**Kick-off: compact linear axis, 100 mm stroke**

Builders of small assembly and handling machines buy from our dealers. They want a motor-driven slide that arrives aligned, instead of loose guides that they must set up themselves. We sell it without motor, coupling or switches. Plan for 1,500 a year. Longer strokes will follow and must not need new tooling.

**Performance**
- Thrust of 650 N from no more than 1.6 N m at the input shaft.
- At least 0.4 m/s with motors that reach 3,000 rpm.
- A 42 kg payload accelerated at 15 m/s² on the level.
- Repeatability within 0.05 mm.
- Table loads, one at a time and taken at the guide's centre: 1,850 N vertical, 1,500 N sideways, 16 N m in roll, 132 N m in pitch or yaw. Life 5,000 km under any of them.
- 220 N radially on the input shaft, from offset motor kits.
- Homing at creep speed against either end of travel, at full thrust.

**Surroundings**
- IP40, 0 to 60 °C.
- At most 425 × 80 × 75 mm overall, shaft included, and 3 kg.
- Greased from one side without opening the axis.

**Must fit**
- Motor kits: 38 mm centring, 2.5 mm deep; four M5 on 29 × 36 mm; 6 mm shaft standing 14 mm proud.
- Payload plates: two 9 mm centring sleeves 120 mm apart; four M5 on 20 × 90 mm.
- M5 slot nuts for mounting, and type 8 proximity switches.

This is an upper-middle product: precision and life come first, but dealers compare prices, so cost matters. Our trade is machining and assembling aluminium components. We have no grinding shop, and one fitter at a bench must be able to align each axis without scraping or selecting parts.

## Design

## Getting 650 N from 1.6 N m

At 3,000 rpm, 0.4 m/s needs at least 8 mm a turn. At 90% efficiency and with 0.45 N m kept for drag, 1.15 N m gives 650 N only up to 2π × 1.15 × 0.9 / 650 = 10 mm a turn. That leaves a narrow window.

| Drive | At the brief's limits | Result |
|---|---|---|
| Toothed belt, 24 mm pulley | 650 × 0.012 = 7.8 N m | far too much torque |
| Sliding screw, 12 × 10 | about 63% efficient at friction 0.15: 1.64 N m before drag | misses, and wears |
| Ball screw, 5 mm lead | 0.25 m/s | too slow |
| Ball screw, 12 × 10 | 1.15 N m plus drag; 0.5 m/s | chosen |

The screw's root is 10.2 mm and its bearings are 346 mm apart. Its first whirling speed is (π/2)(d/4)√(E/ρ)/L², about 10,000 rpm, well clear of 3,000.

## One rail, two runners far apart

A single runner would shorten the axis by about 160 mm. But 132 N m across its 27 mm steel body makes a couple of 4,900 N, and life falls below 100 km. Two runners 161 mm apart see 820 N each. Two parallel rails would carry far more roll than 16 N m, at the price of four runners and a second seat to align.

So there is one size 15 miniature rail with two runners of C = 5,550 N (50 km):
- Vertical: 925 N each, 50 × (5,550/925)³ = 10,800 km.
- Roll: 8 N m / 7.5 mm = 1,067 N each, about 7,000 km.

The screw runs above the rail, 28.5 mm over the mounting face, which keeps the body 67 mm wide.

## Closing a slot that the table runs through

Over the 109 mm between hard stops, a bellows that folds to a quarter of its length needs 36 mm at each end, where the slide leaves 8 mm. That would add over 50 mm to a 382 mm axis and break the 425 mm limit. A 0.1 mm stainless strip adds nothing. Magnets hold it on the body, shoes lift it 8 mm through the slide, and rollers lay it down again. Bent to a 47 mm radius it sees 190,000 × 0.1 / 94 = 200 MPa, which suits spring-hard steel. Two acetal rods keep it off the channel's roof, so it needs no tension.

## A table built round the nut

The nut lies between the runners, so the carriage under the table needs a window, and only two cheeks, 4 mm thick and fluted to 2.4 mm, pass it. Under 1,850 N the bending moment is 1,850 × 161 / 4 = 74.5 N m. The cheeks alone would see about 190 MPa, above the 170 MPa minimum yield of 6063-T6. The slide above them is about 19 mm deep and takes the bending at roughly 40 MPa.

Eight M3 screws over the runners clamp slide to carriage. At 2,170 N each and friction 0.15 they hold 2,600 N, against 1,500 N sideways. The dowel pairs under the slide, to carriage and nut holder, each have one round hole and one slot, so the pitch between dowels need not match.

## Aligning the caps at the bench

Boring both caps true to the rail would need tight tolerances right through the rail seat, the dowel holes and the caps. Instead each cap has 0.3 mm of play on two dowels. The fitter runs the slide up to the cap, the nut centres the bearing, and the screws are tightened. Resin in the dowel holes then sets and keeps the place.

The drive cap holds a double-row angular contact bearing between a lip and a threaded ring. The far bearing floats with 1 mm at each face. The screw and body differ by about 0.15 mm in growth over 40 °C.

## Ending the travel

Rubber buffers cushion the last 1.1 mm. Then two fingers on the carriage meet the cap, so the plastic end covers never carry the full thrust. If one finger touches first, it sees 650 / 14 mm² = 46 MPa.

## Pieces and processes

At 1,500 a year, extrusion dies and small moulds pay. The dies also serve longer strokes.

| Pieces | Material | Process and what it asks |
|---|---|---|
| Profile | 6063-T6, anodised | extruded; rail seat milled from the mounting face |
| Slide | 6063-T6, anodised | extruded with its strip channel, milled |
| Carriage, nut holder | 6063-T6 | extruded, sawn, milled |
| Drive cap, end cap | 6061-T6, anodised | milled from flat bar |
| Grease blocks | 6061-T6 | sawn bar, drilled |
| Bearing ring; spacer | 11SMnPb30; C45 | turned |
| Strip clamps | stainless 304 | laser-cut |
| End covers; clips | PA6-GF30; PA6 | moulded, with draft |
| Strip shoes | acetal | moulded |
| Rollers; guide rods | acetal | turned; sawn |
| Buffers | NBR | rubber moulded |

Screw and nut, rail, runners, bearings, strip, magnets and fasteners are bought, so nothing here needs grinding.

## Grease and wiring

Three nipples on one side feed the nut and both runners through drilled ways, with O-rings at the joints. The axis carries no cables. Drop-in switches fit the slots in the profile's shoulders, whose ends the caps close, and the slide's side has threads for their flag.

## Assembly and service

1. Fit magnets, rail and cap dowels to the profile.
2. Build carriage, nut, runners and slide as one group, and feed it onto the rail from the end.
3. Thread the strip; fit end covers, rollers and clips.
4. Centre and screw down the drive cap, tighten the shaft nut with threadlocker, then fit the far bearing and its cap.
5. Clamp one end of the strip, roll it flat with a stroke, and clamp the other.

To change a strip, release four set screws in the caps and take off the end covers.

## Check against the brief

| Target | Verdict |
|---|---|
| 100 mm stroke | met: 108.8 mm between hard stops, 106.6 mm clear of the buffers |
| 650 N from 1.6 N m | to be tested: needs drag below 0.45 N m |
| 0.4 m/s | met: 0.5 m/s at 3,000 rpm |
| 42 kg at 15 m/s² | to be tested: 650/15 = 43.3 kg leaves 1.3 kg for the moving group (about 0.9 kg) and friction, so drag above some 6 N calls for a lighter slide; the guide allows a payload centre 120 mm above the table (412/1,850 + 630 × 0.155/132 = 0.96) |
| 0.05 mm repeatability | to be tested |
| Table loads, 5,000 km | guide met, 7,000 km at worst; screw and its bearing to be confirmed |
| 220 N on the shaft | to be tested: 220 × 11 mm gives about 91 MPa at the M8 thread root, before its notch effect and the nut's preload; the root's fatigue strength under all three must be worked out before release, and the thread or the permitted load changed if it falls short |
| Homing at 650 N | fingers met, 46 MPa against a yield of 170 MPa; end covers under the buffers to be tested |
| IP40 | to be tested with a 1 mm wire: 0.8 mm beside the slide's neck, but the strip lifts at the neck's ends, and a 1.5 mm gap under the slide would let the wire reach them. So the undersides of slide, end covers and clips lie 45 mm up, which leaves 45 − 44.5 = 0.5 mm over the body and 45 − 44.3 = 0.7 mm over the strip |
| 0 to 60 °C | screw and guide rods have room to grow; the rest to be tested |
| 425 × 80 × 75 mm | met: 382 × 69 × 64 mm |
| 3 kg | met: the pieces add up to an estimated 2.68 kg. The 2.5 kg specified is too low and must be corrected |
| Greasing from one side | met: three nipples, all on the slide's right side |
| Motor, payload, slot-nut and switch interfaces | met, with drop-in switches: 38 mm centring, 2.5 mm deep, and M5 on 29 × 36 mm; 9 mm seats 120 mm apart and M5 on 20 × 90 mm; slot mouths of 5.2 mm for the nuts and 5.3 mm for the switches. The shaft's thread and its thin nut, 4 mm high, end at the motor face, so all 14 mm in front are plain; a self-locking nut, 8 mm high, would leave the motor kits only 10 mm. Threadlocker holds the thin nut; that it stays tight is to be tested |
| Longer strokes | met: profile, rail, screw, strip and magnets change in length, and the rail screws and plugs in number |
| Bench alignment | to be tested: the resin-set dowels allow 0.15 mm each way |
| Cost | not costed |

Besides the open items in the table, three points remain. The screw can be back-driven, so upright use needs a motor with a brake. The stops don't absorb an overrun at speed; the buyer's limit switches must prevent it. Buyers have yet to be asked to accept both conditions. The grease blocks have only 0.7 mm of metal beside their screw holes; whether that bears a grease gun's pressure must be calculated, or the blocks enlarged.

design.py (build123d, millimetres) builds the pieces and their assembly, and ends with product, the parts list, where each made piece names the folder of its shop programs. Its other words: bodies: what moves as one, the first standing still; joins: how the copies of a body hold; joints: a tree, each at 0 in the pose drawn; flexible: thin and springy; stops: copies that meet at the end of a range; couples: gears, screws, belts and cables; order: each copy with the way it comes from, and how far; show: about six seconds of the product at work; stands: false if it is held, hung or bolted down; mounted: what a wall, door or bench holds; bends: pressed aside as the other moves; in_place: wound, tied or threaded where it sits; carries: the load of its use; yearly: how many are made in a year; spec: the ratings, loads, sizes and flows of such a product; tools: tool points with their payload; unit: two parts of one bought reducer or screw. Part 1 of 2:

FILE: design.py
"""Ball screw linear axis, size 70: x across the body, y along it from the motor face, z up from the base."""
import math

from build123d import *


# ---- the axis
STROKE = 100  # working stroke; the buffers begin over 3 further out at each end
LENGTH = STROKE + 268
LEAD = 10
SCREW_Z = 28.5
SLIDE_Y = 181.5  # where the middle of the slide stands

# ---- threads and edges
PITCH = {3: 0.5, 4: 0.7, 5: 0.8, 6: 1, 8: 1.25}
CLEARANCE = {3: 3.4, 4: 4.5}
DRILL_POINT = 118
LEAD_IN, THREAD_MOUTH = 0.3, 0.2
DRAFT, MOULD_R = 1, 0.5
SLIP = 0.01  # play of a ground seat that is pushed in by hand
GRIP, BEARING_GRIP, PLASTIC_GRIP = 0.02, 0.005, 0.03  # interference of a dowel, a k5 journal, and in plastics

# ---- caps
CAP_W, CAP_H, CAP_SIDE_H, CROWN_R, CAP_CORNER_R = 69, 50.5, 46.5, 40, 0.5
DRIVE_CAP_T, END_CAP_T = 21, 16
CAP_RELIEF = 0.4  # the caps stay clear of the mounting face
CAP_SCREWS = [(side * x, z) for x, z in ((23.5, 21.5), (29, 5)) for side in (-1, 1)]
CAP_SINK_D, CAP_SINK_DEPTH = 7.5, 6.5
CAP_DOWELS, CAP_DOWEL_PLAY = [(-11, 4.5), (11, 4.5)], 0.3  # the screw centres each cap within this play, which resin then fills
DOWEL_D, DOWEL_L, DOWEL_DEPTH, DOWEL_PILOT_D, DOWEL_DRILL_DEPTH = 3, 8, 4.5, 2.8, 5.5
SPIGOT_D, SPIGOT_DEPTH = 38, 2.5  # 38 H7, centres the motor kit
MOTOR_HOLES = [(x, SCREW_Z + z) for x in (-14.5, 14.5) for z in (-18, 18)]  # M5 on 29 x 36, for the motor kit
MOTOR_THREAD = 8.5
LIP_D, LIP_T, LIP_CHAMFER = 23.6, 1.5, 0.5  # the fixed bearing's abutment toward the motor
RING_D, RING_PITCH, RING_TAP_DEPTH, RING_PILOT_DEPTH = 28, 1, 5.5, 7.1
FLOAT_DEPTH, JOURNAL_ROOM_D, JOURNAL_ROOM_DEPTH = 9, 16, 12
AIR_PORT = (0, 12)  # M5, for suction or sealing air
AIR_PLUG_L, AIR_THREAD = 5, 6.5
STRIP_SLOT_W, STRIP_SLOT_H = 48, 1.3
STRIP_SLOT_DEPTH, STRIP_SLOT_R = 9.5, 12.5
CLAMP_SCREW_X, CLAMP_SCREW_IN = 14, 5
CLAMP_SCREW_L, CLAMP_THREAD = 5, 6.5
BUFFER_X, BUFFER_Z = 9, 47.8
BUFFER_HOLE_D, BUFFER_HOLE_DEPTH = 2.5, 5.5

# ---- profile
PROFILE_L = LENGTH - DRIVE_CAP_T - END_CAP_T
PROFILE_W, PROFILE_H, PROFILE_TOP_W = 67, 44.5, 49
SHOULDER_Z, SHOULDER_LEAN = 25, 22
SENSOR_SLOTS = (8.5, 16.6)  # up the shoulder; for type 8 proximity switches
SENSOR_MOUTH, SENSOR_W, SENSOR_LIP, SENSOR_DEPTH = 5.3, 6.4, 1, 5
SIDE_SLOT_Z = 20  # slot 5, for M5 slot nuts
BASE_SLOT_X = 20  # two more underneath
SLOT_MOUTH, SLOT_W, SLOT_LIP, SLOT_FLANK, SLOT_DEPTH = 5.2, 11.5, 1.8, 3.8, 6.35
WALL = 1.8
PORT_BOSS_R, PORT_THREAD = 3.8, 12
OPENING_W, LIP_UNDER_Z = 28.6, 42.1
STRIP_Z, STRIP_BED_W = 44.2, 37.1
MAGNET_X, MAGNET_W, MAGNET_T, MAGNET_GROOVE_W = 16.8, 2.5, 1, 2.8
FLOOR_Z, RAIL_Z, RAIL_SEAT_W, SEAT_STOCK = 9.5, 6, 15.1, 0.5  # the floor is 3.15 thick over the base slots

# ---- guide: miniature rail PU15 with two PAU15AL runners
# Each runner is rated C = 5550 N (50 km) and C0 = 6600 N: 10800 km under half of 1850 N, 7000 km under half of 16 N m in roll.
RAIL_W, RAIL_H, RAIL_PITCH, RAIL_END = 15, 9.5, 40, 20
RAIL_L = PROFILE_L - 11
RAIL_HOLES = [RAIL_END - RAIL_L / 2 + k * RAIL_PITCH for k in range(int((RAIL_L - 2 * RAIL_END) // RAIL_PITCH) + 1)]
RAIL_SINK_D, RAIL_SINK_DEPTH, RAIL_PLUG_D, RAIL_PLUG_T = 6, 4.5, 6.15, 1.3
GUIDE_Z, TRACK_R, GUIDE_PLAY = 13, 1.2, 0.03
RUNNER_W, RUNNER_BODY_L, RUNNER_END_L, RUNNER_END_DROP = 32, 27, 8, 0.2
RUNNER_BOTTOM, RUNNER_TOP, RUNNER_THREAD = RAIL_Z + 4, RAIL_Z + 16, 5
RUNNER_Y = 80.5
RUNNER_HOLES = [(x, y) for y in (-10, 10) for x in (-12.5, 12.5)]
RUNNER_SCREWS = [(x, end * RUNNER_Y + y) for end in (-1, 1) for x, y in RUNNER_HOLES]
RUNNER_L = RUNNER_BODY_L + 2 * RUNNER_END_L
INLET_D, INLET_DROP, INLET_DEPTH = 3, 3.2, 3  # grease hole in a runner's inner end

# ---- ball screw and its bearings
SCREW_D, GROOVE_R, GROOVE_DEPTH, SCREW_STARTS = 12, 1.25, 0.9, 2
SHAFT_D, SHAFT_OUT, SHAFT_HOLE_D, SHAFT_HOLE_DEPTH = 6, 14, 2.5, 4  # 6 h7, takes the coupling
LOCK_NUT_AF, LOCK_NUT_H, LOCK_NUT_TURN = 13, 4, 10  # ISO 4035 M8, thin, so that it ends at the motor face
FIXED_BORE, FIXED_D, FIXED_W, FIXED_INNER_D, FIXED_SEAL_D = 10, 26, 12, 14, 21.8  # bearing 3000-2RS
FIXED_Y = SPIGOT_DEPTH + LIP_T
SPACER_D, SPACER_L = 14, 5
RING_L, RING_NOSE, RING_NOSE_D, RING_BORE, RING_RELIEF, RING_EDGE = 4.8, 0.7, 25.6, 16, 0.5, 0.7
RING_HOLE_D, RING_HOLE_PCD = 2.5, 20.5  # for a pin driver
FLOAT_BORE, FLOAT_D, FLOAT_W, FLOAT_INNER_D = 8, 22, 7, 12.5  # bearing 608
FLOAT_Y = LENGTH - END_CAP_T + 1
CLIP_GROOVE_D, CLIP_D, CLIP_T, JOURNAL_TAIL = 7, 14, 0.9, 2.5  # DIN 6799
NUT_D, NUT_BODY_L, FLANGE_W, FLANGE_H, FLANGE_T, FLANGE_R, FLANGE_HOLE_D = 23, 25, 28, 25, 8, 2, 3.2
NUT_HOLES = [(x, z) for x in (-11, 11) for z in (-9.5, 9.5)]

# ---- slide
SLIDE_L, SLIDE_W, SLIDE_TOP, SLIDE_UNDER = 206, 48.2, 64, 45  # 0.5 over the profile, which keeps a 1 mm wire out
LAND_W, LAND_STEP, SLIDE_SIDE_TOP, SLIDE_EDGE_R = 30, 0.4, 62.6, 0.8
NECK_W, NECK_L, NECK_BOTTOM = 27, 182, 39  # stands on the carriage
CHANNEL_W, CHANNEL_FLOOR, CHANNEL_ROOF = 38, 50.4, 53.4  # the strip's way through the slide; no thread opens into it
VOID_X, VOID_Z, VOID_W, VOID_H = 18.3, 59.4, 7.4, 3  # a hollow in each shoulder
ROOM_Y, ROOM_W, ROOM_FLOOR, ROOM_ROOF, ROOM_R = 79, 43, 43.5, 56.5, 4.5  # where the strip rises
SEAT_Y, SEAT_D, SEAT_DEPTH, SEAT_THREAD = 60, 9, 2.1, 6  # 9 H7 for centring sleeves, blind M6 below
LOAD_HOLES, LOAD_THREAD = [(x, y) for y in (-45, 45) for x in (-10, 10)] + [(0, -5), (0, 15)], 7.5  # blind M5
PIN_HOLES, PIN_HOLE_D, PIN_HOLE_DEPTH = [(0, -15), (0, 5)], 5, 3.1  # 5 H7 for centring pins
PIN_PILOT_D, PIN_PILOT_DEPTH = 4.8, 3.7  # room under the reamer
SLIDE_SCREWS = [(x, end * RUNNER_Y + y) for end in (-1, 1) for y in (-5.5, 5.5) for x in (-10.5, 10.5)]  # into the carriage, right over the runners
ACCESS_D = 6  # lets these screws and their driver down
SLIDE_SCREW_Z = 46.5  # the inner heads bear above the neck, the outer ones on the rooms' floors
SLIDE_DOWELS = [(-10, -62), (-10, 62)]  # the near one places the slide on the carriage, the far one only keeps it from turning
FLAG_Y, FLAG_Z = 28, 52  # M4, for the switch flag
RUNNER_PORT_Y, NUT_PORT_Y, PORT_Z = 56.5, 41.5, 50.2
FLAG_THREAD, NIPPLE_THREAD, NIPPLE_PITCH = 3.2, 3.1, 0.75  # both end short of the channel
NIPPLE_AF, NIPPLE_H, NIPPLE_L = 6, 2, 3

# ---- carriage: one frame on both runners, whose cheeks pass the nut and stiffen the slide
CARRIAGE_L, CARRIAGE_W, CARRIAGE_R, TUNNEL_W = 190, 37, 2, 14
FLUTE_Z, FLUTE_H, FLUTE_DEPTH = 29.2, 10.4, 1.6  # lightens each side where it bears least
SOLE_LIP, RUNNER_SEAT_W = 2.5, 32.1  # two lips take the runners' side load
WINDOW_L, WINDOW_W, WINDOW_R = 99, 29, 3.2
FINGER_Z, FINGER_R = 35, 8.5  # two stop fingers at each end, in line with the cheeks, meet the cap beside its bearing
RUNNER_SINK_D, RUNNER_SCREW_Z = 5.8, 35.6
SLIDE_THREAD, THREAD_RELIEF_D = 12.3, 3.2  # the slide screws' threads start below the runner screws' heads
DOWEL_SLOT_W, DOWEL_SLOT_L = DOWEL_D + 0.03, 4  # for the slide's far dowel, in line with the near one, so that their distance is free; width +-0.02

# ---- nut holder
HOLDER_L, HOLDER_W, HOLDER_HEAD_L, HOLDER_Y = 58, FLANGE_W, 27, 37  # the flange bears on it at HOLDER_Y
FLANGE_GAP = 0.1  # all that is open between the slide and the flange's ground top, round the seal
HOLDER_TOP, HOLDER_BOTTOM, HOLDER_TAIL_Z = SCREW_Z + FLANGE_H / 2 + FLANGE_GAP, SCREW_Z - FLANGE_H / 2, 20.5
HOLDER_BORE_DEPTH, HOLDER_PASSAGE_D = 25.5, 13
HOLDER_SCREWS = [(x, y) for y in (-53, -32) for x in (-9.5, 9.5)]
HOLDER_DOWELS = [(0, -55), (0, -30)]  # the tail's dowel only keeps the holder from turning; the one by the nut places it
HOLDER_SLOT_W, HOLDER_SLOT_L = DOWEL_D + 0.02, 3.5  # for the tail's dowel, so that their distance is free; width +-0.01
HOLDER_SINK_D, HOLDER_SCREW_Z, HOLDER_THREAD, FLANGE_THREAD = 7.5, 22.2, 7.2, 9

# ---- grease ways: drilled, with an O-ring in a closed gland at each joint
CROSS_D, CROSS_Z, CROSS_PAST, GREASE_D = 2, 48.6, 0.8, 2.5  # the cross holes pass under the channel
FEED_X, FEED_Y, NUT_FEED_X = 10, 55.5, 6
NUT_FEED = (NUT_FEED_X, HOLDER_Y + FLANGE_T / 2)
RUNNER_FEEDS = [(FEED_X, end * FEED_Y) for end in (-1, 1)]
GREASE_WAYS = [(NUT_PORT_Y, *NUT_FEED, HOLDER_TOP), *[(math.copysign(RUNNER_PORT_Y, y), x, y, NECK_BOTTOM) for x, y in RUNNER_FEEDS]]  # a nipple's y, and where its way leaves the slide
SEAL_BORE, SEAL_CORD, SEAL_FITTED, SMALL_CORD, SMALL_FITTED = 3, 1.5, 1.1, 1, 0.75
SEAL_D, SMALL_SEAL_D = SEAL_BORE + 2 * SEAL_CORD, SEAL_BORE + 2 * SMALL_CORD
BLOCK_W, BLOCK_L, BLOCK_H, BLOCK_Y = 31.4, 10, 6, RUNNER_Y - RUNNER_L / 2  # the grease block, against a runner's end
BLOCK_SCREWS, BLOCK_THREAD, BLOCK_PLUG_L, BLOCK_PLUG_THREAD = [(x, -7.4) for x in (-13.2, 13.2)], 6.8, 3, 4

# ---- cover strip and what leads it. It needs no tension: shoes lift it, and two plastic rods keep it 1 under the channel's roof.
STRIP_W, STRIP_T = 36.5, 0.1  # slit precision strip
STRIP_IN_CAP, STRIP_CORNER_R = 7.5, 4  # each end can go 1.7 further in
STRIP_LIFTED_Z, RAMP_Y, RAMP_RUN = 52.2, 68, 38
CLAMP_W, CLAMP_L, CLAMP_T, CLAMP_R, CLAMP_IN = 35, 6, 1, 1.5, 1
ROLLER_D, ROLLER_L, ROLLER_EDGE, ROLLER_IN = 10, 29.6, 0.5, 5.5
AXLE_D, AXLE_L, ROLLER_PLAY = 4, 40, 0.1  # the slide's walls keep the axle in both cheeks
RAMP_RISE = STRIP_LIFTED_Z - STRIP_Z
RAMP_R = (RAMP_RUN**2 + RAMP_RISE**2) / (4 * RAMP_RISE)
ROLLER_Z = STRIP_Z + STRIP_T / 2 + RAMP_R - math.sqrt((RAMP_R - (STRIP_T + ROLLER_D) / 2) ** 2 - (RAMP_Y + RAMP_RUN - SLIDE_L / 2 + ROLLER_IN) ** 2)  # on the ramp's foot, clear of the bed
SHOE_W, SHOE_L, SHOE_R, SHOE_WALL, SHOE_CORE_W, SHOE_CORE_H = 14, 7, 20, 1.8, 2.6, 3.8
SHOE_Y, SHOE_PILOT_D, SHOE_PILOT_DEPTH, SHOE_SCREW_Z = ROOM_Y + SHOE_L / 2, 1.7, 5, 41.3
ROD_D, ROD_L, ROD_X, ROD_Z, ROD_PLAY, ROD_MOUTH = 4, 185.5, 16.2, 54.4, 0.2, 3.5  # in keyhole grooves, with room to grow between the end covers' cheeks

# ---- slide end covers
COVER_W, COVER_T, COVER_FACE_R, COVER_DROP, COVER_WALL, COVER_LEAN = 47.6, 6.4, 34, 0.6, 2, 10
COVER_MID_Z = 54.2  # the clip's middle, so that either way up is right
COVER_SCREW_X, COVER_SCREW_Z, SMALL_THREAD = 9, 59, 6.8
CHEEK_L, CHEEK_BOTTOM, CHEEK_TOP, COVER_RIB, COVER_RIBS_Z = 9.5, 46.5, 55.6, 1.5, (48.1, 52.8)
CLIP_W, CLIP_OUT, CLIP_TOP, CLIP_BOTTOM, CLIP_WALL, CLIP_GAP = 30, 7.5, 63.4, 45, 1.2, 0.1
NOTCH_W, NOTCH_L = 6.5, 0.7  # takes the blade that levers the clip off; one in each leg, so that either way up is right
BARB_W, BARB_H, BARB_LEAD, BARB_LAND, BARB_BACK, REBATE_DEPTH = 3, 0.55, 0.65, 0.15, 0.35, 1.2
WEB_LEAD_IN = 0.4  # leads the clip's legs on
WEB_TOP, WEB_BOTTOM = CLIP_TOP - CLIP_WALL - CLIP_GAP, CLIP_BOTTOM + CLIP_WALL + CLIP_GAP
BUFFER_D, BUFFER_TIP_D, BUFFER_H, BUFFER_RIM = 4.6, 2.8, 2.3, 0.8
BUFFER_STEM_D, BUFFER_STEM_L, STEM_BARB_D, STEM_BARB_PITCH, STEM_BARB_LEAD, STEM_BARB_LAND = 2.6, 4, 3, 1.7, 1, 0.3

# ---- travel, from cap to cap
BUFFER_GIVE = 1.1  # the buffers are squeezed to about half their height; then the carriage's fingers take the thrust off the plastic covers
REACH = round(SLIDE_L / 2 + CLIP_OUT - COVER_FACE_R + math.sqrt(COVER_FACE_R**2 - (COVER_MID_Z - BUFFER_Z) ** 2) + BUFFER_H - BUFFER_GIVE, 1)  # from the slide's middle to the fingers' tips
TRAVEL = (round(DRIVE_CAP_T + REACH - SLIDE_Y, 1), round(LENGTH - END_CAP_T - REACH - SLIDE_Y, 1))

FOOT = (Align.CENTER, Align.CENTER, Align.MIN)
HANG = (Align.CENTER, Align.CENTER, Align.MAX)


def facing_motor(y):
    """The plane across the axis at y that looks toward the motor; its sketch axes are x and z."""
    return Plane.XZ.offset(-y)


def facing_far(y):
    """The plane across the axis at y that looks toward the far end; its sketch axes are -x and z."""
    return Plane((0, y, 0), x_dir=(-1, 0, 0), z_dir=(0, 1, 0))


def facing_down(z):
    """The level plane at z that looks down; its sketch axes are -x and y."""
    return Plane((0, 0, z), x_dir=(-1, 0, 0), z_dir=(0, 0, -1))


def both_sides(half):
    """Corners (x, z, radius) of a symmetric outline, from those of its right half."""
    return half + [(-x, z, r) for x, z, r in reversed(half)]


def rounded(corners):
    """A face bounded by corners (u, v, radius)."""
    with BuildSketch() as sketch:
        with BuildLine():
            FilletPolyline([c[:2] for c in corners], radius=[c[2] for c in corners], close=True)
        make_face()
    face = sketch.sketch.face()
    return face if face.normal_at().Z > 0 else -face


def turned(*corners):
    """The solid that corners (radius, z) sweep about the z axis."""
    with BuildPart() as part:
        with BuildSketch(Plane.XZ):
            Polygon(*corners, align=None)
        revolve(axis=Axis.Z)
    return part.part


def point_of(d):
    return d / 2 / math.tan(math.radians(DRILL_POINT / 2))


def pilot_depth(size, thread):
    """How deep a blind hole is drilled for a thread of that length."""
    return round(thread + 1.5 * PITCH[size] + 0.15, 1)


def drilled(d, depth, lead_in=0):
    """A blind hole below z = 0 that ends in the drill's point."""
    mouth = [(d / 2 + lead_in, 0), (d / 2, -lead_in)] if lead_in else [(d / 2, 0)]
    return turned((0, 0), *mouth, (d / 2, -depth), (0, -depth - point_of(d)))


def bored(d, depth, lead_in=LEAD_IN):
    """A flat-bottomed bore below z = 0, with its lead-in."""
    return turned((0, 0), (d / 2 + lead_in, 0), (d / 2, -lead_in), (d / 2, -depth), (0, -depth))


def tapped(size, thread, lead_in=0):
    """A blind metric thread below z = 0."""
    core, depth = size - PITCH[size], pilot_depth(size, thread)
    mouth = [(size / 2 + lead_in, 0), (size / 2, -lead_in)] if lead_in else [(size / 2, 0)]
    return turned((0, 0), *mouth, (size / 2, -thread), (core / 2, -thread), (core / 2, -depth), (0, -depth - point_of(core)))


def flat_pilot_depth(thread, pitch):
    """How deep a flat-bottomed hole is drilled for a thread of that length."""
    return round(thread + 1.5 * pitch + 0.05, 2)


def flat_tapped(size, thread, lead_in=0, pitch=None):
    """A blind metric thread below z = 0, flat-bottomed where a drill's point would break through."""
    pitch = pitch or PITCH[size]
    core, depth = size - pitch, flat_pilot_depth(thread, pitch)
    mouth = [(size / 2 + lead_in, 0), (size / 2, -lead_in)] if lead_in else [(size / 2, 0)]
    return turned((0, 0), *mouth, (size / 2, -thread), (core / 2, -thread), (core / 2, -depth), (0, -depth))


def dowel_hole(grip=0):
    """A reamed blind hole below z = 0."""
    r, pilot = (DOWEL_D - grip) / 2, DOWEL_PILOT_D / 2
    return turned((0, 0), (r + LEAD_IN, 0), (r, -LEAD_IN), (r, -DOWEL_DEPTH), (pilot, -DOWEL_DEPTH), (pilot, -DOWEL_DRILL_DEPTH), (0, -DOWEL_DRILL_DEPTH - point_of(DOWEL_PILOT_D)))


def dowel_slot(length, width):
    """A blind slot along y below z = 0, with its lead-in, milled out from a dowel's pilot hole."""
    pilot = drilled(DOWEL_PILOT_D, DOWEL_DRILL_DEPTH)
    with BuildPart() as part:
        with BuildSketch():
            SlotOverall(length, width, rotation=90)
        extrude(amount=-DOWEL_DEPTH)
        with BuildSketch(Plane.XY.offset(-LEAD_IN)):
            SlotOverall(length, width, rotation=90)
        extrude(amount=LEAD_IN, taper=-45)
        add(pilot)
    return part.part


# ---------------------------------------------------------------- profile
def on_shoulder(up, inward, radius):
    """A corner so far up the profile's leaning shoulder, and so far inside it."""
    lean = math.radians(SHOULDER_LEAN)
    return (PROFILE_W / 2 - up * math.sin(lean) - inward * math.cos(lean), SHOULDER_Z + up * math.cos(lean) - inward * math.sin(lean), radius)


def profile_corners():
    side, lip = PROFILE_W / 2, 0.4
    flank = [(SLOT_MOUTH / 2, 0, lip), (SLOT_MOUTH / 2, SLOT_LIP, lip), (SLOT_W / 2, SLOT_LIP, lip), (SLOT_W / 2, SLOT_FLANK, 1), (SLOT_W / 2 - SLOT_DEPTH + SLOT_FLANK, SLOT_DEPTH, 1)]
    nut_slot = [(-a, deep, r) for a, deep, r in flank] + flank[::-1]
    flank = [(SENSOR_MOUTH / 2, 0, lip), (SENSOR_MOUTH / 2, SENSOR_LIP, 0.25), (SENSOR_W / 2, SENSOR_LIP, 0.25), (SENSOR_W / 2, SENSOR_DEPTH, 2.5)]
    sensor_slot = [(-a, deep, r) for a, deep, r in flank] + flank[::-1]
    lower, upper = ([on_shoulder(up + a, deep, r) for a, deep, r in sensor_slot] for up in SENSOR_SLOTS)
    port_x, port_z = CAP_SCREWS[1]
    behind_slot, under_slot, groove = side - SLOT_DEPTH - WALL, SIDE_SLOT_Z - SLOT_W / 2 - WALL, RAIL_W / 2 - SEAT_STOCK
    return both_sides([
        *[(BASE_SLOT_X + a, deep, r) for a, deep, r in nut_slot], (side, 0, 1),
        *[(side - deep, SIDE_SLOT_Z + a, r) for a, deep, r in nut_slot], (side, SHOULDER_Z, 1),
        *lower, *upper, on_shoulder(SENSOR_SLOTS[1] + SENSOR_MOUTH / 2 + 1, 0, 0.6), (PROFILE_TOP_W / 2, PROFILE_H, 0.6),
        (STRIP_BED_W / 2, PROFILE_H, 0), (STRIP_BED_W / 2, STRIP_Z, 0),
        (MAGNET_X + MAGNET_GROOVE_W / 2, STRIP_Z, 0), (MAGNET_X + MAGNET_GROOVE_W / 2, STRIP_Z - MAGNET_T, 0),
        (MAGNET_X - MAGNET_GROOVE_W / 2, STRIP_Z - MAGNET_T, 0), (MAGNET_X - MAGNET_GROOVE_W / 2, STRIP_Z, 0),
        (OPENING_W / 2, STRIP_Z, lip), (OPENING_W / 2, LIP_UNDER_Z, lip), (MAGNET_X - 0.5, LIP_UNDER_Z, 1),
        on_shoulder(SENSOR_SLOTS[1], SENSOR_DEPTH + WALL, 3), on_shoulder(SENSOR_SLOTS[0] - 5, SENSOR_DEPTH + WALL, 1),
        (port_x - PORT_BOSS_R, port_z + PORT_BOSS_R, 3.5), (port_x - PORT_BOSS_R, port_z - PORT_BOSS_R, 3.5), (behind_slot - 0.7, port_z - PORT_BOSS_R, 1),
        (side - SLOT_FLANK - 0.7, under_slot, 1.5), (side - SLOT_FLANK - 0.7, FLOOR_Z, 1.5),
        (groove, FLOOR_Z, lip), (groove, RAIL_Z + SEAT_STOCK, lip),
    ])


def make_profile():
    """Extruded body, open at the top. Origin: the middle of its underside."""
    section = facing_far(-PROFILE_L / 2) * rounded(profile_corners())
    port, dowel = tapped(4, PORT_THREAD), drilled(DOWEL_D - GRIP, DOWEL_DRILL_DEPTH, LEAD_IN)
    with BuildPart() as part:
        extrude(section, PROFILE_L)
        with Locations((-RAIL_W / 2, 0, RAIL_Z)):  # the rail lies against the seat's left edge
            Box(RAIL_SEAT_W, PROFILE_L, FLOOR_Z - RAIL_Z, align=(Align.MIN, Align.CENTER, Align.MIN), mode=Mode.SUBTRACT)
        with Locations([(0, y, RAIL_Z) for y in RAIL_HOLES]):
            Hole(3 / 2, RAIL_Z)
        with Locations(facing_motor(-PROFILE_L / 2), facing_far(PROFILE_L / 2)):
            with Locations(CAP_SCREWS):
                add(port, mode=Mode.SUBTRACT)
            with Locations(CAP_DOWELS):
                add(dowel, mode=Mode.SUBTRACT)
    return part.part


# ---------------------------------------------------------------- caps
CROWN_RUN = math.sqrt(CROWN_R**2 - (CROWN_R - CAP_H + CAP_SIDE_H) ** 2)
SLOT_SWEEP = STRIP_SLOT_W / 2 - math.sqrt(STRIP_SLOT_R**2 - (STRIP_SLOT_R - STRIP_SLOT_DEPTH) ** 2)


def cap_outline():
    side, flat = CAP_W / 2, CAP_W / 2 - CROWN_RUN
    with BuildSketch() as sketch:
        with BuildLine():
            Polyline((-side, CAP_SIDE_H), (-side, CAP_RELIEF), (side, CAP_RELIEF), (side, CAP_SIDE_H))
            RadiusArc((side, CAP_SIDE_H), (flat, CAP_H), -CROWN_R)
            Line((flat, CAP_H), (-flat, CAP_H))
            RadiusArc((-flat, CAP_H), (-side, CAP_SIDE_H), -CROWN_R)
        make_face()
        fillet([v for v in sketch.vertices() if abs(v.X) > side - 0.1], CAP_CORNER_R)
    return sketch.sketch


def cap_blank(thickness):
    """What both caps share. The outer face lies at y = 0, the face on the profile at y = thickness."""
    outline = facing_far(0) * cap_outline()
    sink, clamp_hole = bored(CAP_SINK_D, CAP_SINK_DEPTH), tapped(4, CLAMP_THREAD, THREAD_MOUTH)
    buffer_hole, dowel = drilled(BUFFER_HOLE_D, BUFFER_HOLE_DEPTH, LEAD_IN), drilled(DOWEL_D + CAP_DOWEL_PLAY, DOWEL_DEPTH, LEAD_IN)
    with BuildPart() as part:
        extrude(outline, thickness)
        chamfer(part.faces().filter_by(Axis.Y).edges(), LEAD_IN)
        with Locations(facing_motor(0)), Locations(CAP_SCREWS):
            add(sink, mode=Mode.SUBTRACT)
            Hole(CLEARANCE[4] / 2, thickness)
        with Locations(facing_far(thickness)):
            with Locations((-BUFFER_X, BUFFER_Z), (BUFFER_X, BUFFER_Z)):
                add(buffer_hole, mode=Mode.SUBTRACT)
            with Locations(CAP_DOWELS):
                add(dowel, mode=Mode.SUBTRACT)
        with BuildSketch(Plane.XY.offset(STRIP_Z)):  # slot for the strip and its clamp
            with Locations((0, thickness - STRIP_SLOT_DEPTH + STRIP_SLOT_R)):
                SlotCenterToCenter(2 * SLOT_SWEEP, 2 * STRIP_SLOT_R)
        extrude(amount=STRIP_SLOT_H, mode=Mode.SUBTRACT)
        with Locations([(x, thickness - CLAMP_SCREW_IN, CAP_H) for x in (-CLAMP_SCREW_X, CLAMP_SCREW_X)]):
            add(clamp_hole, mode=Mode.SUBTRACT)
    return part.part


def make_drive_cap():
    """Carries the fixed bearing behind a lip, and the motor kit on its face."""
    blank, motor_hole = cap_blank(DRIVE_CAP_T), tapped(5, MOTOR_THREAD, THREAD_MOUTH)
    spigot = bored(SPIGOT_D, SPIGOT_DEPTH)
    core, seat = (RING_D - RING_PITCH) / 2, FIXED_Y - DRIVE_CAP_T
    housing = turned((0, 0), (RING_D / 2, 0), (RING_D / 2, -RING_TAP_DEPTH), (core, -RING_TAP_DEPTH), (core, -RING_PILOT_DEPTH),
                     (FIXED_D / 2 + LEAD_IN, -RING_PILOT_DEPTH), (FIXED_D / 2, -RING_PILOT_DEPTH - LEAD_IN), (FIXED_D / 2, seat), (LIP_D / 2, seat),
                     (LIP_D / 2, seat - LIP_T + LIP_CHAMFER), (LIP_D / 2 + LIP_CHAMFER, seat - LIP_T), (0, seat - LIP_T))
    with BuildPart() as part:
        add(blank)
        with Locations(facing_motor(0)):
            with Locations((0, SCREW_Z)):
                add(spigot, mode=Mode.SUBTRACT)
            with Locations(MOTOR_HOLES):
                add(motor_hole, mode=Mode.SUBTRACT)
        with Locations(facing_far(DRIVE_CAP_T)), Locations((0, SCREW_Z)):
            add(housing, mode=Mode.SUBTRACT)
    return part.part


def make_end_cap():
    """Carries the floating bearing in a blind bore, and the air port."""
    blank, seat, room = cap_blank(END_CAP_T), bored(FLOAT_D, FLOAT_DEPTH), bored(JOURNAL_ROOM_D, JOURNAL_ROOM_DEPTH)
    with BuildPart() as part:
        add(blank)
        with Locations(facing_far(END_CAP_T)), Locations((0, SCREW_Z)):
            add([seat, room], mode=Mode.SUBTRACT)
        with Locations(facing_motor(0)), Locations(AIR_PORT):
            Hole(5 / 2, AIR_THREAD)
            Hole((5 - PITCH[5]) / 2, END_CAP_T)
    return part.part


def make_bearing_ring():
    """Threaded ring, M28 x 1, that clamps the fixed bearing's outer ring. Its nose lies at z = 0."""
    r, edge = RING_D / 2, RING_EDGE
    with BuildPart() as part:
        with BuildSketch(Plane.XZ):
            Polygon((FIXED_SEAL_D / 2, 0), (RING_NOSE_D / 2, 0), (RING_NOSE_D / 2, RING_NOSE), (r - edge, RING_NOSE), (r, RING_NOSE + edge), (r, RING_L - edge),
                    (r - edge, RING_L), (RING_BORE / 2, RING_L), (RING_BORE / 2, RING_RELIEF), (FIXED_SEAL_D / 2 - RING_RELIEF, RING_RELIEF), align=None)
        revolve(axis=Axis.Z)
        with PolarLocations(RING_HOLE_PCD / 2, 4):
            Hole(RING_HOLE_D / 2)
    return part.part


def make_spacer():
    """Carries the thrust from the screw's shoulder to the fixed bearing's inner ring."""
    with BuildPart() as part:
        Cylinder(SPACER_D / 2, SPACER_L, align=FOOT)
        Hole(FIXED_BORE / 2)
        chamfer(part.faces().filter_by(Axis.Z).edges(), LEAD_IN)
    return part.part


def make_buffer():
    """Rubber cushion with a barbed push-in stem. Its head stands on z = 0."""
    stem, barb, crest = BUFFER_STEM_D / 2, STEM_BARB_D / 2, STEM_BARB_LEAD + STEM_BARB_LAND
    barbs = [(r, k * STEM_BARB_PITCH + up - BUFFER_STEM_L) for k in range(2) for r, up in ((stem, 0), (barb, STEM_BARB_LEAD), (barb, crest), (stem, crest))]
    with BuildPart() as part:
        with BuildSketch(Plane.XZ):
            Polygon((0, -BUFFER_STEM_L), *barbs, (stem, 0), (BUFFER_D / 2, 0), (BUFFER_D / 2, BUFFER_RIM),
                    (BUFFER_TIP_D / 2, BUFFER_H), (0, BUFFER_H), align=None)
        revolve(axis=Axis.Z)
    return part.part


def make_strip_clamp():
    """Spreads the set screws' force over the strip's end."""
    with BuildPart() as part:
        with BuildSketch():
            RectangleRounded(CLAMP_W, CLAMP_L, CLAMP_R)
        extrude(amount=CLAMP_T)
    return part.part


# ---------------------------------------------------------------- slide
def slide_corners(stock=0):
    """The slide's extruded outline; stock stands on the land and under the neck until they are milled."""
    return both_sides([
        (NECK_W / 2, NECK_BOTTOM - stock, 0), (NECK_W / 2, SLIDE_UNDER, 0.5), (SLIDE_W / 2, SLIDE_UNDER, 0.4), (SLIDE_W / 2, SLIDE_SIDE_TOP, SLIDE_EDGE_R),
        (LAND_W / 2, SLIDE_TOP - LAND_STEP, 0), (LAND_W / 2, SLIDE_TOP + stock, 0),
    ])


def slide_voids():
    """The strip's channel with a keyhole groove for each guide rod, and the hollows in the shoulders."""
    r = (ROD_D + ROD_PLAY) / 2
    flank = [(ROD_MOUTH / 2 - 0.1, CHANNEL_ROOF, 0.2), (r, ROD_Z - 0.45, 1), (r, ROD_Z + r, r - 0.01)]
    keyhole = [(ROD_X + a, z, radius) for a, z, radius in flank] + [(ROD_X - a, z, radius) for a, z, radius in flank[::-1]]
    channel = both_sides([(CHANNEL_W / 2, CHANNEL_FLOOR, 0.5), (CHANNEL_W / 2, CHANNEL_ROOF, 0.5), *keyhole])
    hollows = [[(side * VOID_X + x * VOID_W / 2, VOID_Z + z * VOID_H / 2, 1.4) for x, z in ((1, -1), (1, 1), (-1, 1), (-1, -1))] for side in (-1, 1)]
    return [channel, *hollows]


def make_slide():
    """Extruded table with its neck. Origin: on the base, under its middle."""
    start = facing_far(-SLIDE_L / 2)
    section, voids = start * rounded(slide_corners()), [start * rounded(void) for void in slide_voids()]
    seat, pin_hole, dowel = bored(SEAT_D, SEAT_DEPTH), bored(PIN_HOLE_D, PIN_HOLE_DEPTH), dowel_hole(GRIP)
    access, small = bored(ACCESS_D, SLIDE_TOP - SLIDE_SCREW_Z), tapped(3, SMALL_THREAD)
    load_hole, seat_hole = flat_tapped(5, LOAD_THREAD, THREAD_MOUTH), flat_tapped(6, SEAT_DEPTH + SEAT_THREAD)
    holder_hole, flag_hole, port = flat_tapped(4, HOLDER_THREAD), flat_tapped(4, FLAG_THREAD), flat_tapped(6, NIPPLE_THREAD, pitch=NIPPLE_PITCH)
    cross_holes = [drilled(CROSS_D, SLIDE_W / 2 - x + CROSS_PAST) for _, x, _, _ in GREASE_WAYS]
    down_holes = [drilled(GREASE_D, CROSS_Z - z) for _, _, _, z in GREASE_WAYS]
    right, left = Plane.YZ.offset(SLIDE_W / 2), Plane((-SLIDE_W / 2, 0, 0), x_dir=(0, -1, 0), z_dir=(-1, 0, 0))
    with BuildPart() as part:
        extrude(section, SLIDE_L)
        for void in voids:
            extrude(void, SLIDE_L, mode=Mode.SUBTRACT)
        for end in (facing_motor(-ROOM_Y), facing_far(ROOM_Y)):  # rooms in which the strip rises
            with BuildSketch(end):
                with Locations((0, (ROOM_FLOOR + ROOM_ROOF) / 2)):
                    RectangleRounded(ROOM_W, ROOM_ROOF - ROOM_FLOOR, ROOM_R)
            extrude(amount=SLIDE_L / 2 - ROOM_Y, mode=Mode.SUBTRACT)
        with Locations([(0, end * (SLIDE_L + NECK_L) / 4, ROOM_FLOOR) for end in (-1, 1)]):  # the neck ends short of the rollers
            Box(SLIDE_W, (SLIDE_L - NECK_L) / 2, ROOM_FLOOR, align=HANG, mode=Mode.SUBTRACT)
        with Locations(facing_motor(-SLIDE_L / 2), facing_far(SLIDE_L / 2)), Locations((-COVER_SCREW_X, COVER_SCREW_Z), (COVER_SCREW_X, COVER_SCREW_Z)):
            add(small, mode=Mode.SUBTRACT)
        with Locations((0, 0, HOLDER_TOP)):  # seat for the nut holder
            Box(SLIDE_W, WINDOW_L, HOLDER_TOP, align=HANG, mode=Mode.SUBTRACT)
        with Locations(facing_down(HOLDER_TOP)), Locations((0, HOLDER_Y)):
            with Locations(HOLDER_SCREWS):
                add(holder_hole, mode=Mode.SUBTRACT)
            with Locations(HOLDER_DOWELS):
                add(dowel, mode=Mode.SUBTRACT)
        with Locations((*NUT_FEED, HOLDER_TOP)):
            Cylinder(SEAL_D / 2, SEAL_FITTED - FLANGE_GAP, align=FOOT, mode=Mode.SUBTRACT)
        with Locations(facing_down(NECK_BOTTOM)):
            with Locations([(-x, y) for x, y in SLIDE_DOWELS]):
                add(dowel, mode=Mode.SUBTRACT)
            with Locations((0, -SHOE_Y), (0, SHOE_Y)):
                CounterBoreHole(GREASE_D / 2, SEAL_D / 2, SHOE_SCREW_Z - NECK_BOTTOM, ROOM_FLOOR - NECK_BOTTOM)
        with Locations(Plane.XY.offset(SLIDE_TOP)):  # load face
            with Locations(SLIDE_SCREWS):
                add(access, mode=Mode.SUBTRACT)
                Hole(CLEARANCE[3] / 2, SLIDE_TOP - NECK_BOTTOM)
            with Locations(LOAD_HOLES):
                add(load_hole, mode=Mode.SUBTRACT)
            with Locations(PIN_HOLES):
                add(pin_hole, mode=Mode.SUBTRACT)
                Hole(PIN_PILOT_D / 2, PIN_PILOT_DEPTH)
            with Locations((0, -SEAT_Y), (0, SEAT_Y)):
                add([seat, seat_hole], mode=Mode.SUBTRACT)
        with Locations(right, left), Locations((-FLAG_Y, FLAG_Z), (FLAG_Y, FLAG_Z)):
            add(flag_hole, mode=Mode.SUBTRACT)
        for (port_y, x, y, z), cross_hole, down_hole in zip(GREASE_WAYS, cross_holes, down_holes):
            with Locations(right), Locations((port_y, PORT_Z)):
                add(port, mode=Mode.SUBTRACT)
            with Locations(right), Locations((port_y, CROSS_Z)):
                add(cross_hole, mode=Mode.SUBTRACT)
            with Locations(facing_down(z)), Locations((-x, y)):
                add(down_hole, mode=Mode.SUBTRACT)
    return part.part


def carriage_corners(stock=0):
    """The carriage's extruded outline; stock stands on its top, its seats and its lips until they are milled."""
    side, lip, sole = CARRIAGE_W / 2, RUNNER_W / 2 - stock, RUNNER_TOP - SOLE_LIP
    low, high = FLUTE_Z - FLUTE_H / 2, FLUTE_Z + FLUTE_H / 2
    return both_sides([
        (TUNNEL_W / 2, SCREW_Z + TUNNEL_W / 2, TUNNEL_W / 2 - 0.5), (TUNNEL_W / 2, RUNNER_TOP - stock, 0), (lip, RUNNER_TOP - stock, 0), (lip, sole, 0), (side, sole, 0.5),
        (side, low, 1), (side - FLUTE_DEPTH, low + FLUTE_DEPTH, 2), (side - FLUTE_DEPTH, high - FLUTE_DEPTH, 2), (side, high, 1),
        (side, NECK_BOTTOM - CARRIAGE_R, 1), (side - CARRIAGE_R - stock, NECK_BOTTOM + stock, 0),
    ])


BLOCK_HOLES = [(x, end * (BLOCK_Y + y)) for end in (-1, 1) for x, y in BLOCK_SCREWS]


def make_carriage():
    """Carries both runners on one milled seat, with a window for the nut and stop fingers at its ends. Origin: on the base, under its middle."""
    section, finger = facing_far(-REACH) * rounded(carriage_corners()), REACH - CARRIAGE_L / 2
    slide_hole, relief = tapped(3, SLIDE_THREAD), drilled(THREAD_RELIEF_D, NECK_BOTTOM - RUNNER_SCREW_Z)
    block_hole, dowel, slot = tapped(3, BLOCK_THREAD), dowel_hole(), dowel_slot(DOWEL_SLOT_L, DOWEL_SLOT_W)
    with BuildPart() as part:
        extrude(section, 2 * REACH)
        with Locations([(0, end * REACH, FINGER_Z) for end in (-1, 1)]):  # both ends are cut back under the fingers
            Box(2 * CARRIAGE_W, 2 * finger, FINGER_Z, align=HANG, mode=Mode.SUBTRACT)
        with BuildSketch(Plane.XY.offset(FINGER_Z)):  # and between them
            with Locations((0, -REACH), (0, REACH)):
                RectangleRounded(WINDOW_W, 2 * finger, FINGER_R)
        extrude(amount=NECK_BOTTOM - FINGER_Z, mode=Mode.SUBTRACT)
        with Locations((-RUNNER_W / 2, 0, RUNNER_TOP)):  # the runners lie against the left lip
            Box(RUNNER_SEAT_W, CARRIAGE_L, SOLE_LIP, align=(Align.MIN, Align.CENTER, Align.MAX), mode=Mode.SUBTRACT)
        with BuildSketch(Plane.XY.offset(RUNNER_TOP)):
            RectangleRounded(WINDOW_W, WINDOW_L, WINDOW_R)
        extrude(amount=NECK_BOTTOM - RUNNER_TOP, mode=Mode.SUBTRACT)
        with Locations(Plane.XY.offset(NECK_BOTTOM)):
            with Locations(RUNNER_SCREWS):
                CounterBoreHole(CLEARANCE[3] / 2, RUNNER_SINK_D / 2, NECK_BOTTOM - RUNNER_SCREW_Z, NECK_BOTTOM - RUNNER_TOP)
            with Locations(RUNNER_FEEDS):
                CounterBoreHole(GREASE_D / 2, SEAL_D / 2, SEAL_FITTED, NECK_BOTTOM - RUNNER_TOP)
            with Locations(SLIDE_SCREWS):
                add([slide_hole, relief], mode=Mode.SUBTRACT)
            with Locations(SLIDE_DOWELS[0]):
                add(dowel, mode=Mode.SUBTRACT)
            with Locations(SLIDE_DOWELS[1]):
                add(slot, mode=Mode.SUBTRACT)
        with Locations(facing_down(RUNNER_TOP)), Locations(BLOCK_HOLES):
            add(block_hole, mode=Mode.SUBTRACT)
    return part.part


def make_grease_block():
    """Leads the grease under the screw into a runner's end, which lies at y = 0; its top lies at z = 0.
    It has an inlet on each side, so that it fits both ends of the carriage, whose seat shuts the spare one."""
    way, middle = FEED_Y - BLOCK_Y, -BLOCK_H / 2
    inlet, outlet, cross_hole = drilled(GREASE_D, -middle), drilled(GREASE_D, -way), drilled(GREASE_D, BLOCK_W / 2 + FEED_X + CROSS_PAST)
    with BuildPart() as part:
        Box(BLOCK_W, BLOCK_L, BLOCK_H, align=(Align.CENTER, Align.MAX, Align.MAX))
        with Locations(BLOCK_SCREWS):
            Hole(CLEARANCE[3] / 2)
        with Locations((-FEED_X, way), (FEED_X, way)):
            Hole(SMALL_SEAL_D / 2, SMALL_FITTED)
            add(inlet, mode=Mode.SUBTRACT)
        with Locations(facing_far(0)), Locations((0, middle)):
            Hole(SMALL_SEAL_D / 2, SMALL_FITTED)
            add(outlet, mode=Mode.SUBTRACT)
        with Locations(Plane.YZ.offset(BLOCK_W / 2)), Locations((way, middle)):
            Hole(3 / 2, BLOCK_PLUG_THREAD)
            add(cross_hole, mode=Mode.SUBTRACT)
    return part.part


def holder_corners(stock=0):
    return both_sides([(HOLDER_W / 2, HOLDER_BOTTOM, 1), (HOLDER_W / 2, HOLDER_TOP + stock, 0)])


def make_nut_holder():
    """Takes the ball nut's body and flange, and hangs under the slide. The flange's face lies at y = 0."""
    section = facing_motor(0) * rounded(holder_corners())
    pilot, flange_hole, slot = bored(NUT_D, HOLDER_BORE_DEPTH), tapped(3, FLANGE_THREAD), dowel_slot(HOLDER_SLOT_L, HOLDER_SLOT_W)
    with BuildPart() as part:
        extrude(section, HOLDER_L)
        with Locations((0, -HOLDER_HEAD_L, HOLDER_TAIL_Z)):
            Box(HOLDER_W, HOLDER_L, HOLDER_TAIL_Z, align=(Align.CENTER, Align.MAX, Align.MAX), mode=Mode.SUBTRACT)
        with Locations(facing_far(0)), Locations((0, SCREW_Z)):
            add(pilot, mode=Mode.SUBTRACT)
            Hole(HOLDER_PASSAGE_D / 2)
            with Locations(NUT_HOLES):
                add(flange_hole, mode=Mode.SUBTRACT)
        with Locations(facing_down(HOLDER_TAIL_Z)), Locations(HOLDER_SCREWS):
            CounterBoreHole(CLEARANCE[4] / 2, HOLDER_SINK_D / 2, HOLDER_SCREW_Z - HOLDER_TAIL_Z)
        with Locations(Plane.XY.offset(HOLDER_TOP)):
            with Locations(HOLDER_DOWELS[0]):
                add(slot, mode=Mode.SUBTRACT)
            with Locations(HOLDER_DOWELS[1]):
                CounterSinkHole(DOWEL_D / 2, DOWEL_D / 2 + LEAD_IN, DOWEL_DEPTH, 90)
            with Locations(HOLDER_DOWELS):  # the step keeps a loose dowel off the screw
                Hole(DOWEL_PILOT_D / 2, HOLDER_TOP - SCREW_Z)
    return part.part


def make_strip_shoe():
    """Acetal shoe over which the strip enters the slide's channel. It stands on z = 0, about its screw."""
    inside = RAMP_R - STRIP_T / 2 - SHOE_R  # from the ramp's centre to the crown's, which touches the strip over the screw
    lean = math.asin((SHOE_Y - RAMP_Y) / RAMP_R)
    centre = (RAMP_Y + inside * math.sin(lean) - SHOE_Y, STRIP_LIFTED_Z - SHOE_R - inside * (1 - math.cos(lean)) - ROOM_FLOOR)
    with BuildPart() as part:
        with BuildSketch():
            RectangleRounded(SHOE_W, SHOE_L, MOULD_R)
        extrude(amount=STRIP_LIFTED_Z - ROOM_FLOOR, taper=DRAFT)
        with BuildSketch(Plane.YZ):
            with Locations(centre):
                Circle(SHOE_R)
        extrude(amount=SHOE_W, both=True, mode=Mode.INTERSECT)
        fillet(part.faces().sort_by(Axis.Z)[-1].edges(), 0.6 * MOULD_R)
        with BuildSketch():  # cored out on both sides of the screw
            with Locations([(side * (SHOE_W / 2 - SHOE_WALL - SHOE_CORE_W / 2), 0) for side in (-1, 1)]):
                RectangleRounded(SHOE_CORE_W, SHOE_L - 2 * SHOE_WALL, 2 * MOULD_R)
        extrude(amount=SHOE_CORE_H, taper=DRAFT, mode=Mode.SUBTRACT)
        Cylinder(SHOE_PILOT_D / 2, SHOE_PILOT_DEPTH, align=FOOT, mode=Mode.SUBTRACT)
    return part.part


def make_guide_rod():
    """Acetal rod that holds an edge of the strip off the channel's roof."""
    with BuildPart() as part:
        Cylinder(ROD_D / 2, ROD_L)
    return part.part


def round_face(apex, radius):
    """All that lies behind a cover's round face, whose apex stands at y = apex."""
    with BuildPart() as part:
        with Locations((0, apex - radius, COVER_MID_Z)):
            Cylinder(radius, 2 * COVER_W, rotation=(0, 90, 0))
    return part.part


EAR_X = CLIP_W / 2 + 2 * CLIP_GAP


def ear(side, wall=0, y=0):
    """The outline of one of the cover's ears at y, wall inside its skin. Its outer side leans in, the others have draft."""
    draft, lean = wall + y * math.tan(math.radians(DRAFT)), wall + y * math.tan(math.radians(COVER_LEAN))
    inner, outer, bottom = side * (EAR_X + draft), side * (COVER_W / 2 - lean), SLIDE_UNDER + draft
    shoulder = (SLIDE_TOP - LAND_STEP - SLIDE_SIDE_TOP) / (SLIDE_W - LAND_W) * 2
    top = lambda x: SLIDE_TOP - LAND_STEP - COVER_DROP - draft - shoulder * (abs(x) - LAND_W / 2)
    return facing_far(y) * rounded([(inner, bottom, 0.5), (outer, bottom, 0.8), (outer, top(outer), 0.8), (inner, top(inner), 0.5)])

def cover_rooms():
    """What is cored out of the end cover from behind: both ears, and the rebates that the clip's barbs catch in."""
    hollows = [[ear(side, COVER_WALL, y) for y in (0, COVER_T)] for side in (-1, 1)]
    behind = round_face(COVER_T - COVER_WALL, COVER_FACE_R - COVER_WALL)
    with BuildPart() as part:
        for outlines in hollows:
            loft(outlines, ruled=True)
        add(behind, mode=Mode.INTERSECT)
        fillet([edge for edge in part.edges() if edge.bounding_box().min.Y > COVER_WALL], 0.8 * MOULD_R)
        with BuildSketch(facing_far(0)):
            with Locations([(x * (CLIP_W - BARB_W - 1) / 2, z) for x in (-1, 1) for z in (WEB_BOTTOM, WEB_TOP)]):
                Rectangle(BARB_W + 1.2, 2 * BARB_H)
        extrude(amount=REBATE_DEPTH)
    return part.part


def cover_moulding():
    """The end cover as it leaves the mould. Its back lies at y = 0."""
    ears = [[ear(side, 0, y) for y in (0, COVER_T + 1)] for side in (-1, 1)]
    face, under_clip, rooms = round_face(COVER_T, COVER_FACE_R), round_face(CLIP_OUT - CLIP_WALL, COVER_FACE_R - CLIP_WALL), cover_rooms()
    low, high = COVER_RIBS_Z
    with BuildPart() as part:
        with BuildSketch(facing_far(0)):  # a ladder of ribs backs the clip where the buffers meet it
            with Locations((0, (low + high) / 2)):
                Rectangle(2 * EAR_X + COVER_WALL, high - low + COVER_RIB)
        extrude(amount=COVER_T, taper=DRAFT)
        with BuildSketch(facing_far(0)):
            for left, right in ((-EAR_X + COVER_RIB / 2, -BUFFER_X), (-BUFFER_X, BUFFER_X), (BUFFER_X, EAR_X - COVER_RIB / 2)):
                with Locations(((left + right) / 2, (low + high) / 2)):
                    RectangleRounded(right - left - COVER_RIB, high - low - COVER_RIB, MOULD_R)
        extrude(amount=COVER_T, taper=-DRAFT, mode=Mode.SUBTRACT)
        add(under_clip, mode=Mode.INTERSECT)
        with BuildSketch(Plane.YZ) as web:
            with Locations((0, WEB_BOTTOM)):
                Rectangle(COVER_WALL, WEB_TOP - WEB_BOTTOM, align=(Align.MIN, Align.MIN))
            chamfer(web.vertices().group_by(Axis.X)[-1], WEB_LEAD_IN)
        extrude(amount=EAR_X + COVER_WALL / 2, both=True)
        with Locations(facing_far(COVER_WALL)), Locations((-COVER_SCREW_X, COVER_SCREW_Z), (COVER_SCREW_X, COVER_SCREW_Z)):
            Hole(CLEARANCE[3] / 2, COVER_WALL)
        for outlines in ears:
            loft(outlines, ruled=True)
        add(face, mode=Mode.INTERSECT)
        add(rooms, mode=Mode.SUBTRACT)
        with BuildSketch(facing_motor(0)):  # cheeks
            with Locations([(side * (EAR_X + COVER_WALL / 2), (CHEEK_BOTTOM + CHEEK_TOP) / 2) for side in (-1, 1)]):
                RectangleRounded(COVER_WALL, CHEEK_TOP - CHEEK_BOTTOM, 0.6)
        extrude(amount=CHEEK_L, taper=DRAFT)
    return part.part


def make_end_cover():
    """Closes the slide's end, and carries the strip roller's axle in two cheeks."""
    moulding = cover_moulding()
    with BuildPart() as part:
        add(moulding)
        with Locations((0, -ROLLER_IN, ROLLER_Z)):
            Cylinder((AXLE_D - PLASTIC_GRIP) / 2, COVER_W, rotation=(0, 90, 0), mode=Mode.SUBTRACT)
    return part.part


def clip_room():
    """The inside of the cover clip."""
    behind = round_face(CLIP_OUT - CLIP_WALL, COVER_FACE_R - CLIP_WALL)
    with BuildPart() as part:
        with BuildSketch(facing_far(CLIP_GAP)):
            with Locations((0, (CLIP_TOP + CLIP_BOTTOM) / 2)):
                Rectangle(CLIP_W + 2, CLIP_TOP - CLIP_BOTTOM - 2 * CLIP_WALL)
        extrude(amount=CLIP_OUT, taper=DRAFT)
        add(behind, mode=Mode.INTERSECT)
        fillet([edge for edge in part.edges() if edge.length > CLIP_W and edge.center().Y > CLIP_OUT / 2], MOULD_R)
    return part.part


def clip_notches():
    with BuildPart() as part:
        with BuildSketch(facing_far(CLIP_GAP)):
            with Locations((0, CLIP_TOP - CLIP_WALL / 2), (0, CLIP_BOTTOM + CLIP_WALL / 2)):
                Rectangle(NOTCH_W, 2 * CLIP_WALL)
        extrude(amount=NOTCH_L, taper=3 * DRAFT)
    return part.part


def make_cover_clip():
    """Snaps over the end cover's screws, and meets the buffers. The slide's end lies at y = 0."""
    face, room, notches = round_face(CLIP_OUT, COVER_FACE_R), clip_room(), clip_notches()
    crest = CLIP_GAP + BARB_LEAD
    barb = [(CLIP_GAP, -0.2), (CLIP_GAP, 0.05), (crest, BARB_H), (crest + BARB_LAND, BARB_H), (crest + BARB_LAND + BARB_BACK, 0), (crest + BARB_LAND + BARB_BACK, -0.2)]
    with BuildPart() as part:
        with BuildSketch(facing_far(CLIP_GAP)):
            with Locations((0, (CLIP_TOP + CLIP_BOTTOM) / 2)):
                RectangleRounded(CLIP_W, CLIP_TOP - CLIP_BOTTOM, 0.6)
        extrude(amount=CLIP_OUT, taper=DRAFT)
        add(face, mode=Mode.INTERSECT)
        fillet(part.faces().sort_by(SortBy.AREA).filter_by(GeomType.CYLINDER)[-1].edges(), 0.5)
        add([room, notches], mode=Mode.SUBTRACT)
        for x in (-CLIP_W / 2 + 0.1, CLIP_W / 2 - 0.1 - BARB_W):
            with BuildSketch(Plane.YZ.offset(x)):
                for leg, inward in ((CLIP_TOP - CLIP_WALL, -1), (CLIP_BOTTOM + CLIP_WALL, 1)):
                    Polygon(*[(y, leg + inward * high) for y, high in barb[::-inward]], align=None)
            extrude(amount=BARB_W)
    return part.part


def make_strip_roller():
    """Lays the strip back on its magnets."""
    with BuildPart() as part:
        Cylinder(ROLLER_D / 2, ROLLER_L)
        chamfer(part.faces().filter_by(Axis.Z).edges(), ROLLER_EDGE)
        Hole((AXLE_D + ROLLER_PLAY) / 2)
    return part.part


# ---------------------------------------------------------------- bought: guide, ball screw, bearings, strips
def make_rail():
    with BuildPart() as part:
        with BuildSketch(facing_far(-RAIL_L / 2)) as section:
            Rectangle(RAIL_W, RAIL_H, align=(Align.CENTER, Align.MIN))
            chamfer(section.vertices(), LEAD_IN)
            with Locations((-RAIL_W / 2, GUIDE_Z - RAIL_Z), (RAIL_W / 2, GUIDE_Z - RAIL_Z)):
                Circle(TRACK_R, mode=Mode.SUBTRACT)
        extrude(amount=RAIL_L)
        with Locations([(0, y, RAIL_H) for y in RAIL_HOLES]):
            CounterBoreHole(3.5 / 2, RAIL_SINK_D / 2, RAIL_SINK_DEPTH)
    return part.part


def make_rail_plug():
    with BuildPart() as part:
        Cylinder(RAIL_PLUG_D / 2, RAIL_PLUG_T, align=HANG)
        chamfer(part.edges().sort_by(Axis.Z)[0], LEAD_IN)
    return part.part


def runner_section(drop):
    """A runner's outline round the rail, with its two rows of balls; its top lies at z = -drop."""
    gap = 0.3
    with BuildSketch() as sketch:
        with Locations((0, -drop)):
            Rectangle(RUNNER_W - 2 * drop, RUNNER_TOP - RUNNER_BOTTOM - drop, align=(Align.CENTER, Align.MAX))
        chamfer(sketch.vertices(), 0.4)
        with Locations((0, RAIL_Z + RAIL_H + gap - RUNNER_TOP)):
            Rectangle(RAIL_W + 2 * gap, RAIL_H, align=(Align.CENTER, Align.MAX), mode=Mode.SUBTRACT)
        with Locations((-RAIL_W / 2, GUIDE_Z - RUNNER_TOP), (RAIL_W / 2, GUIDE_Z - RUNNER_TOP)):
            Circle(TRACK_R - GUIDE_PLAY)
    return sketch.sketch


def make_runner():
    """Steel block between two ball returns; the one toward -y has its grease hole open."""
    block, returns = facing_far(0) * runner_section(0), facing_far(0) * runner_section(RUNNER_END_DROP)
    with BuildPart() as part:
        extrude(block, RUNNER_BODY_L / 2, both=True)
        extrude(returns, RUNNER_L / 2, both=True)
        with Locations(RUNNER_HOLES):
            Hole(3 / 2, RUNNER_THREAD)
        with Locations(facing_motor(-RUNNER_L / 2)), Locations((0, -INLET_DROP)):
            Hole(INLET_D / 2, INLET_DEPTH)
    return part.part


SHAFT_END = FIXED_Y - LOCK_NUT_H  # where the M8 thread starts
SHOULDER_Y = FIXED_Y + FIXED_W + SPACER_L


def make_ball_screw():
    """Rolled screw with finished ends, along z; the motor face lies at z = 0."""
    tail, clip = FLOAT_Y + FLOAT_W + JOURNAL_TAIL, FLOAT_Y + FLOAT_W
    shaft, seat, rear, r = SHAFT_D / 2, (FIXED_BORE - SLIP) / 2, (FLOAT_BORE + BEARING_GRIP) / 2, SCREW_D / 2
    blank = turned(
        (0, SHAFT_HOLE_DEPTH - SHAFT_OUT), (SHAFT_HOLE_D / 2, SHAFT_HOLE_DEPTH - SHAFT_OUT - 0.7), (SHAFT_HOLE_D / 2, -SHAFT_OUT), (shaft - LEAD_IN, -SHAFT_OUT), (shaft, LEAD_IN - SHAFT_OUT),
        (shaft, SHAFT_END), (3.4, SHAFT_END), (4, SHAFT_END + 0.6), (4, FIXED_Y + 2), (seat - LEAD_IN, FIXED_Y + 2), (seat, FIXED_Y + 2 + LEAD_IN), (seat, SHOULDER_Y), (r, SHOULDER_Y),
        (r, FLOAT_Y), (rear, FLOAT_Y), (rear, clip), (CLIP_GROOVE_D / 2, clip), (CLIP_GROOVE_D / 2, clip + CLIP_T + 0.05), (rear, clip + CLIP_T + 0.05),
        (rear, tail - LEAD_IN), (rear - LEAD_IN, tail), (0, tail))
    track = r + GROOVE_R - GROOVE_DEPTH
    with BuildPart() as one_turn:
        with BuildLine() as path:
            Helix(LEAD, LEAD, track)
        with BuildSketch(Plane.XZ):
            with Locations((track, 0)):
                Circle(GROOVE_R)
        sweep(path=path.line, is_frenet=True)
    turns = int((FLOAT_Y - SHOULDER_Y - 2 * LEAD) // LEAD) + 1
    with BuildPart() as part:
        add(blank)
        with Locations([Location((0, 0, SHOULDER_Y + 6 + k * LEAD), (0, 0, 45 + start * 360 / SCREW_STARTS)) for k in range(turns) for start in range(SCREW_STARTS)]):
            add(one_turn.part, mode=Mode.SUBTRACT)
    return part.part


def make_ball_nut():
    """Flanged nut, along y; the flange's bearing face lies at y = 0."""
    with BuildPart() as part:
        with BuildSketch(facing_far(0)):
            RectangleRounded(FLANGE_W, FLANGE_H, FLANGE_R)
            with Locations(NUT_HOLES):
                Circle(FLANGE_HOLE_D / 2, mode=Mode.SUBTRACT)
        extrude(amount=FLANGE_T)
        with BuildSketch(facing_motor(0)):
            Circle((NUT_D - 2 * SLIP) / 2)
        extrude(amount=NUT_BODY_L)
        chamfer(part.faces().sort_by(Axis.Y)[0].edges(), 0.5)
        with Locations(facing_far(FLANGE_T)):
            Hole(SCREW_D / 2 + 0.05)
        with Locations(Location((NUT_FEED_X, FLANGE_T / 2, FLANGE_H / 2), (0, math.degrees(math.atan2(NUT_FEED_X, FLANGE_H / 2)), 0))):
            Hole(CROSS_D / 2, FLANGE_H / 2)
    return part.part


def ring(bore, outside, width, edge=0):
    with BuildPart() as part:
        Cylinder(outside / 2, width, align=FOOT)
        if edge:
            chamfer(part.faces().filter_by(Axis.Z).edges(), edge)
        Hole(bore / 2)
    return part.part


def make_fixed_outer_ring():
    return ring(FIXED_SEAL_D, FIXED_D, FIXED_W, 0.2)
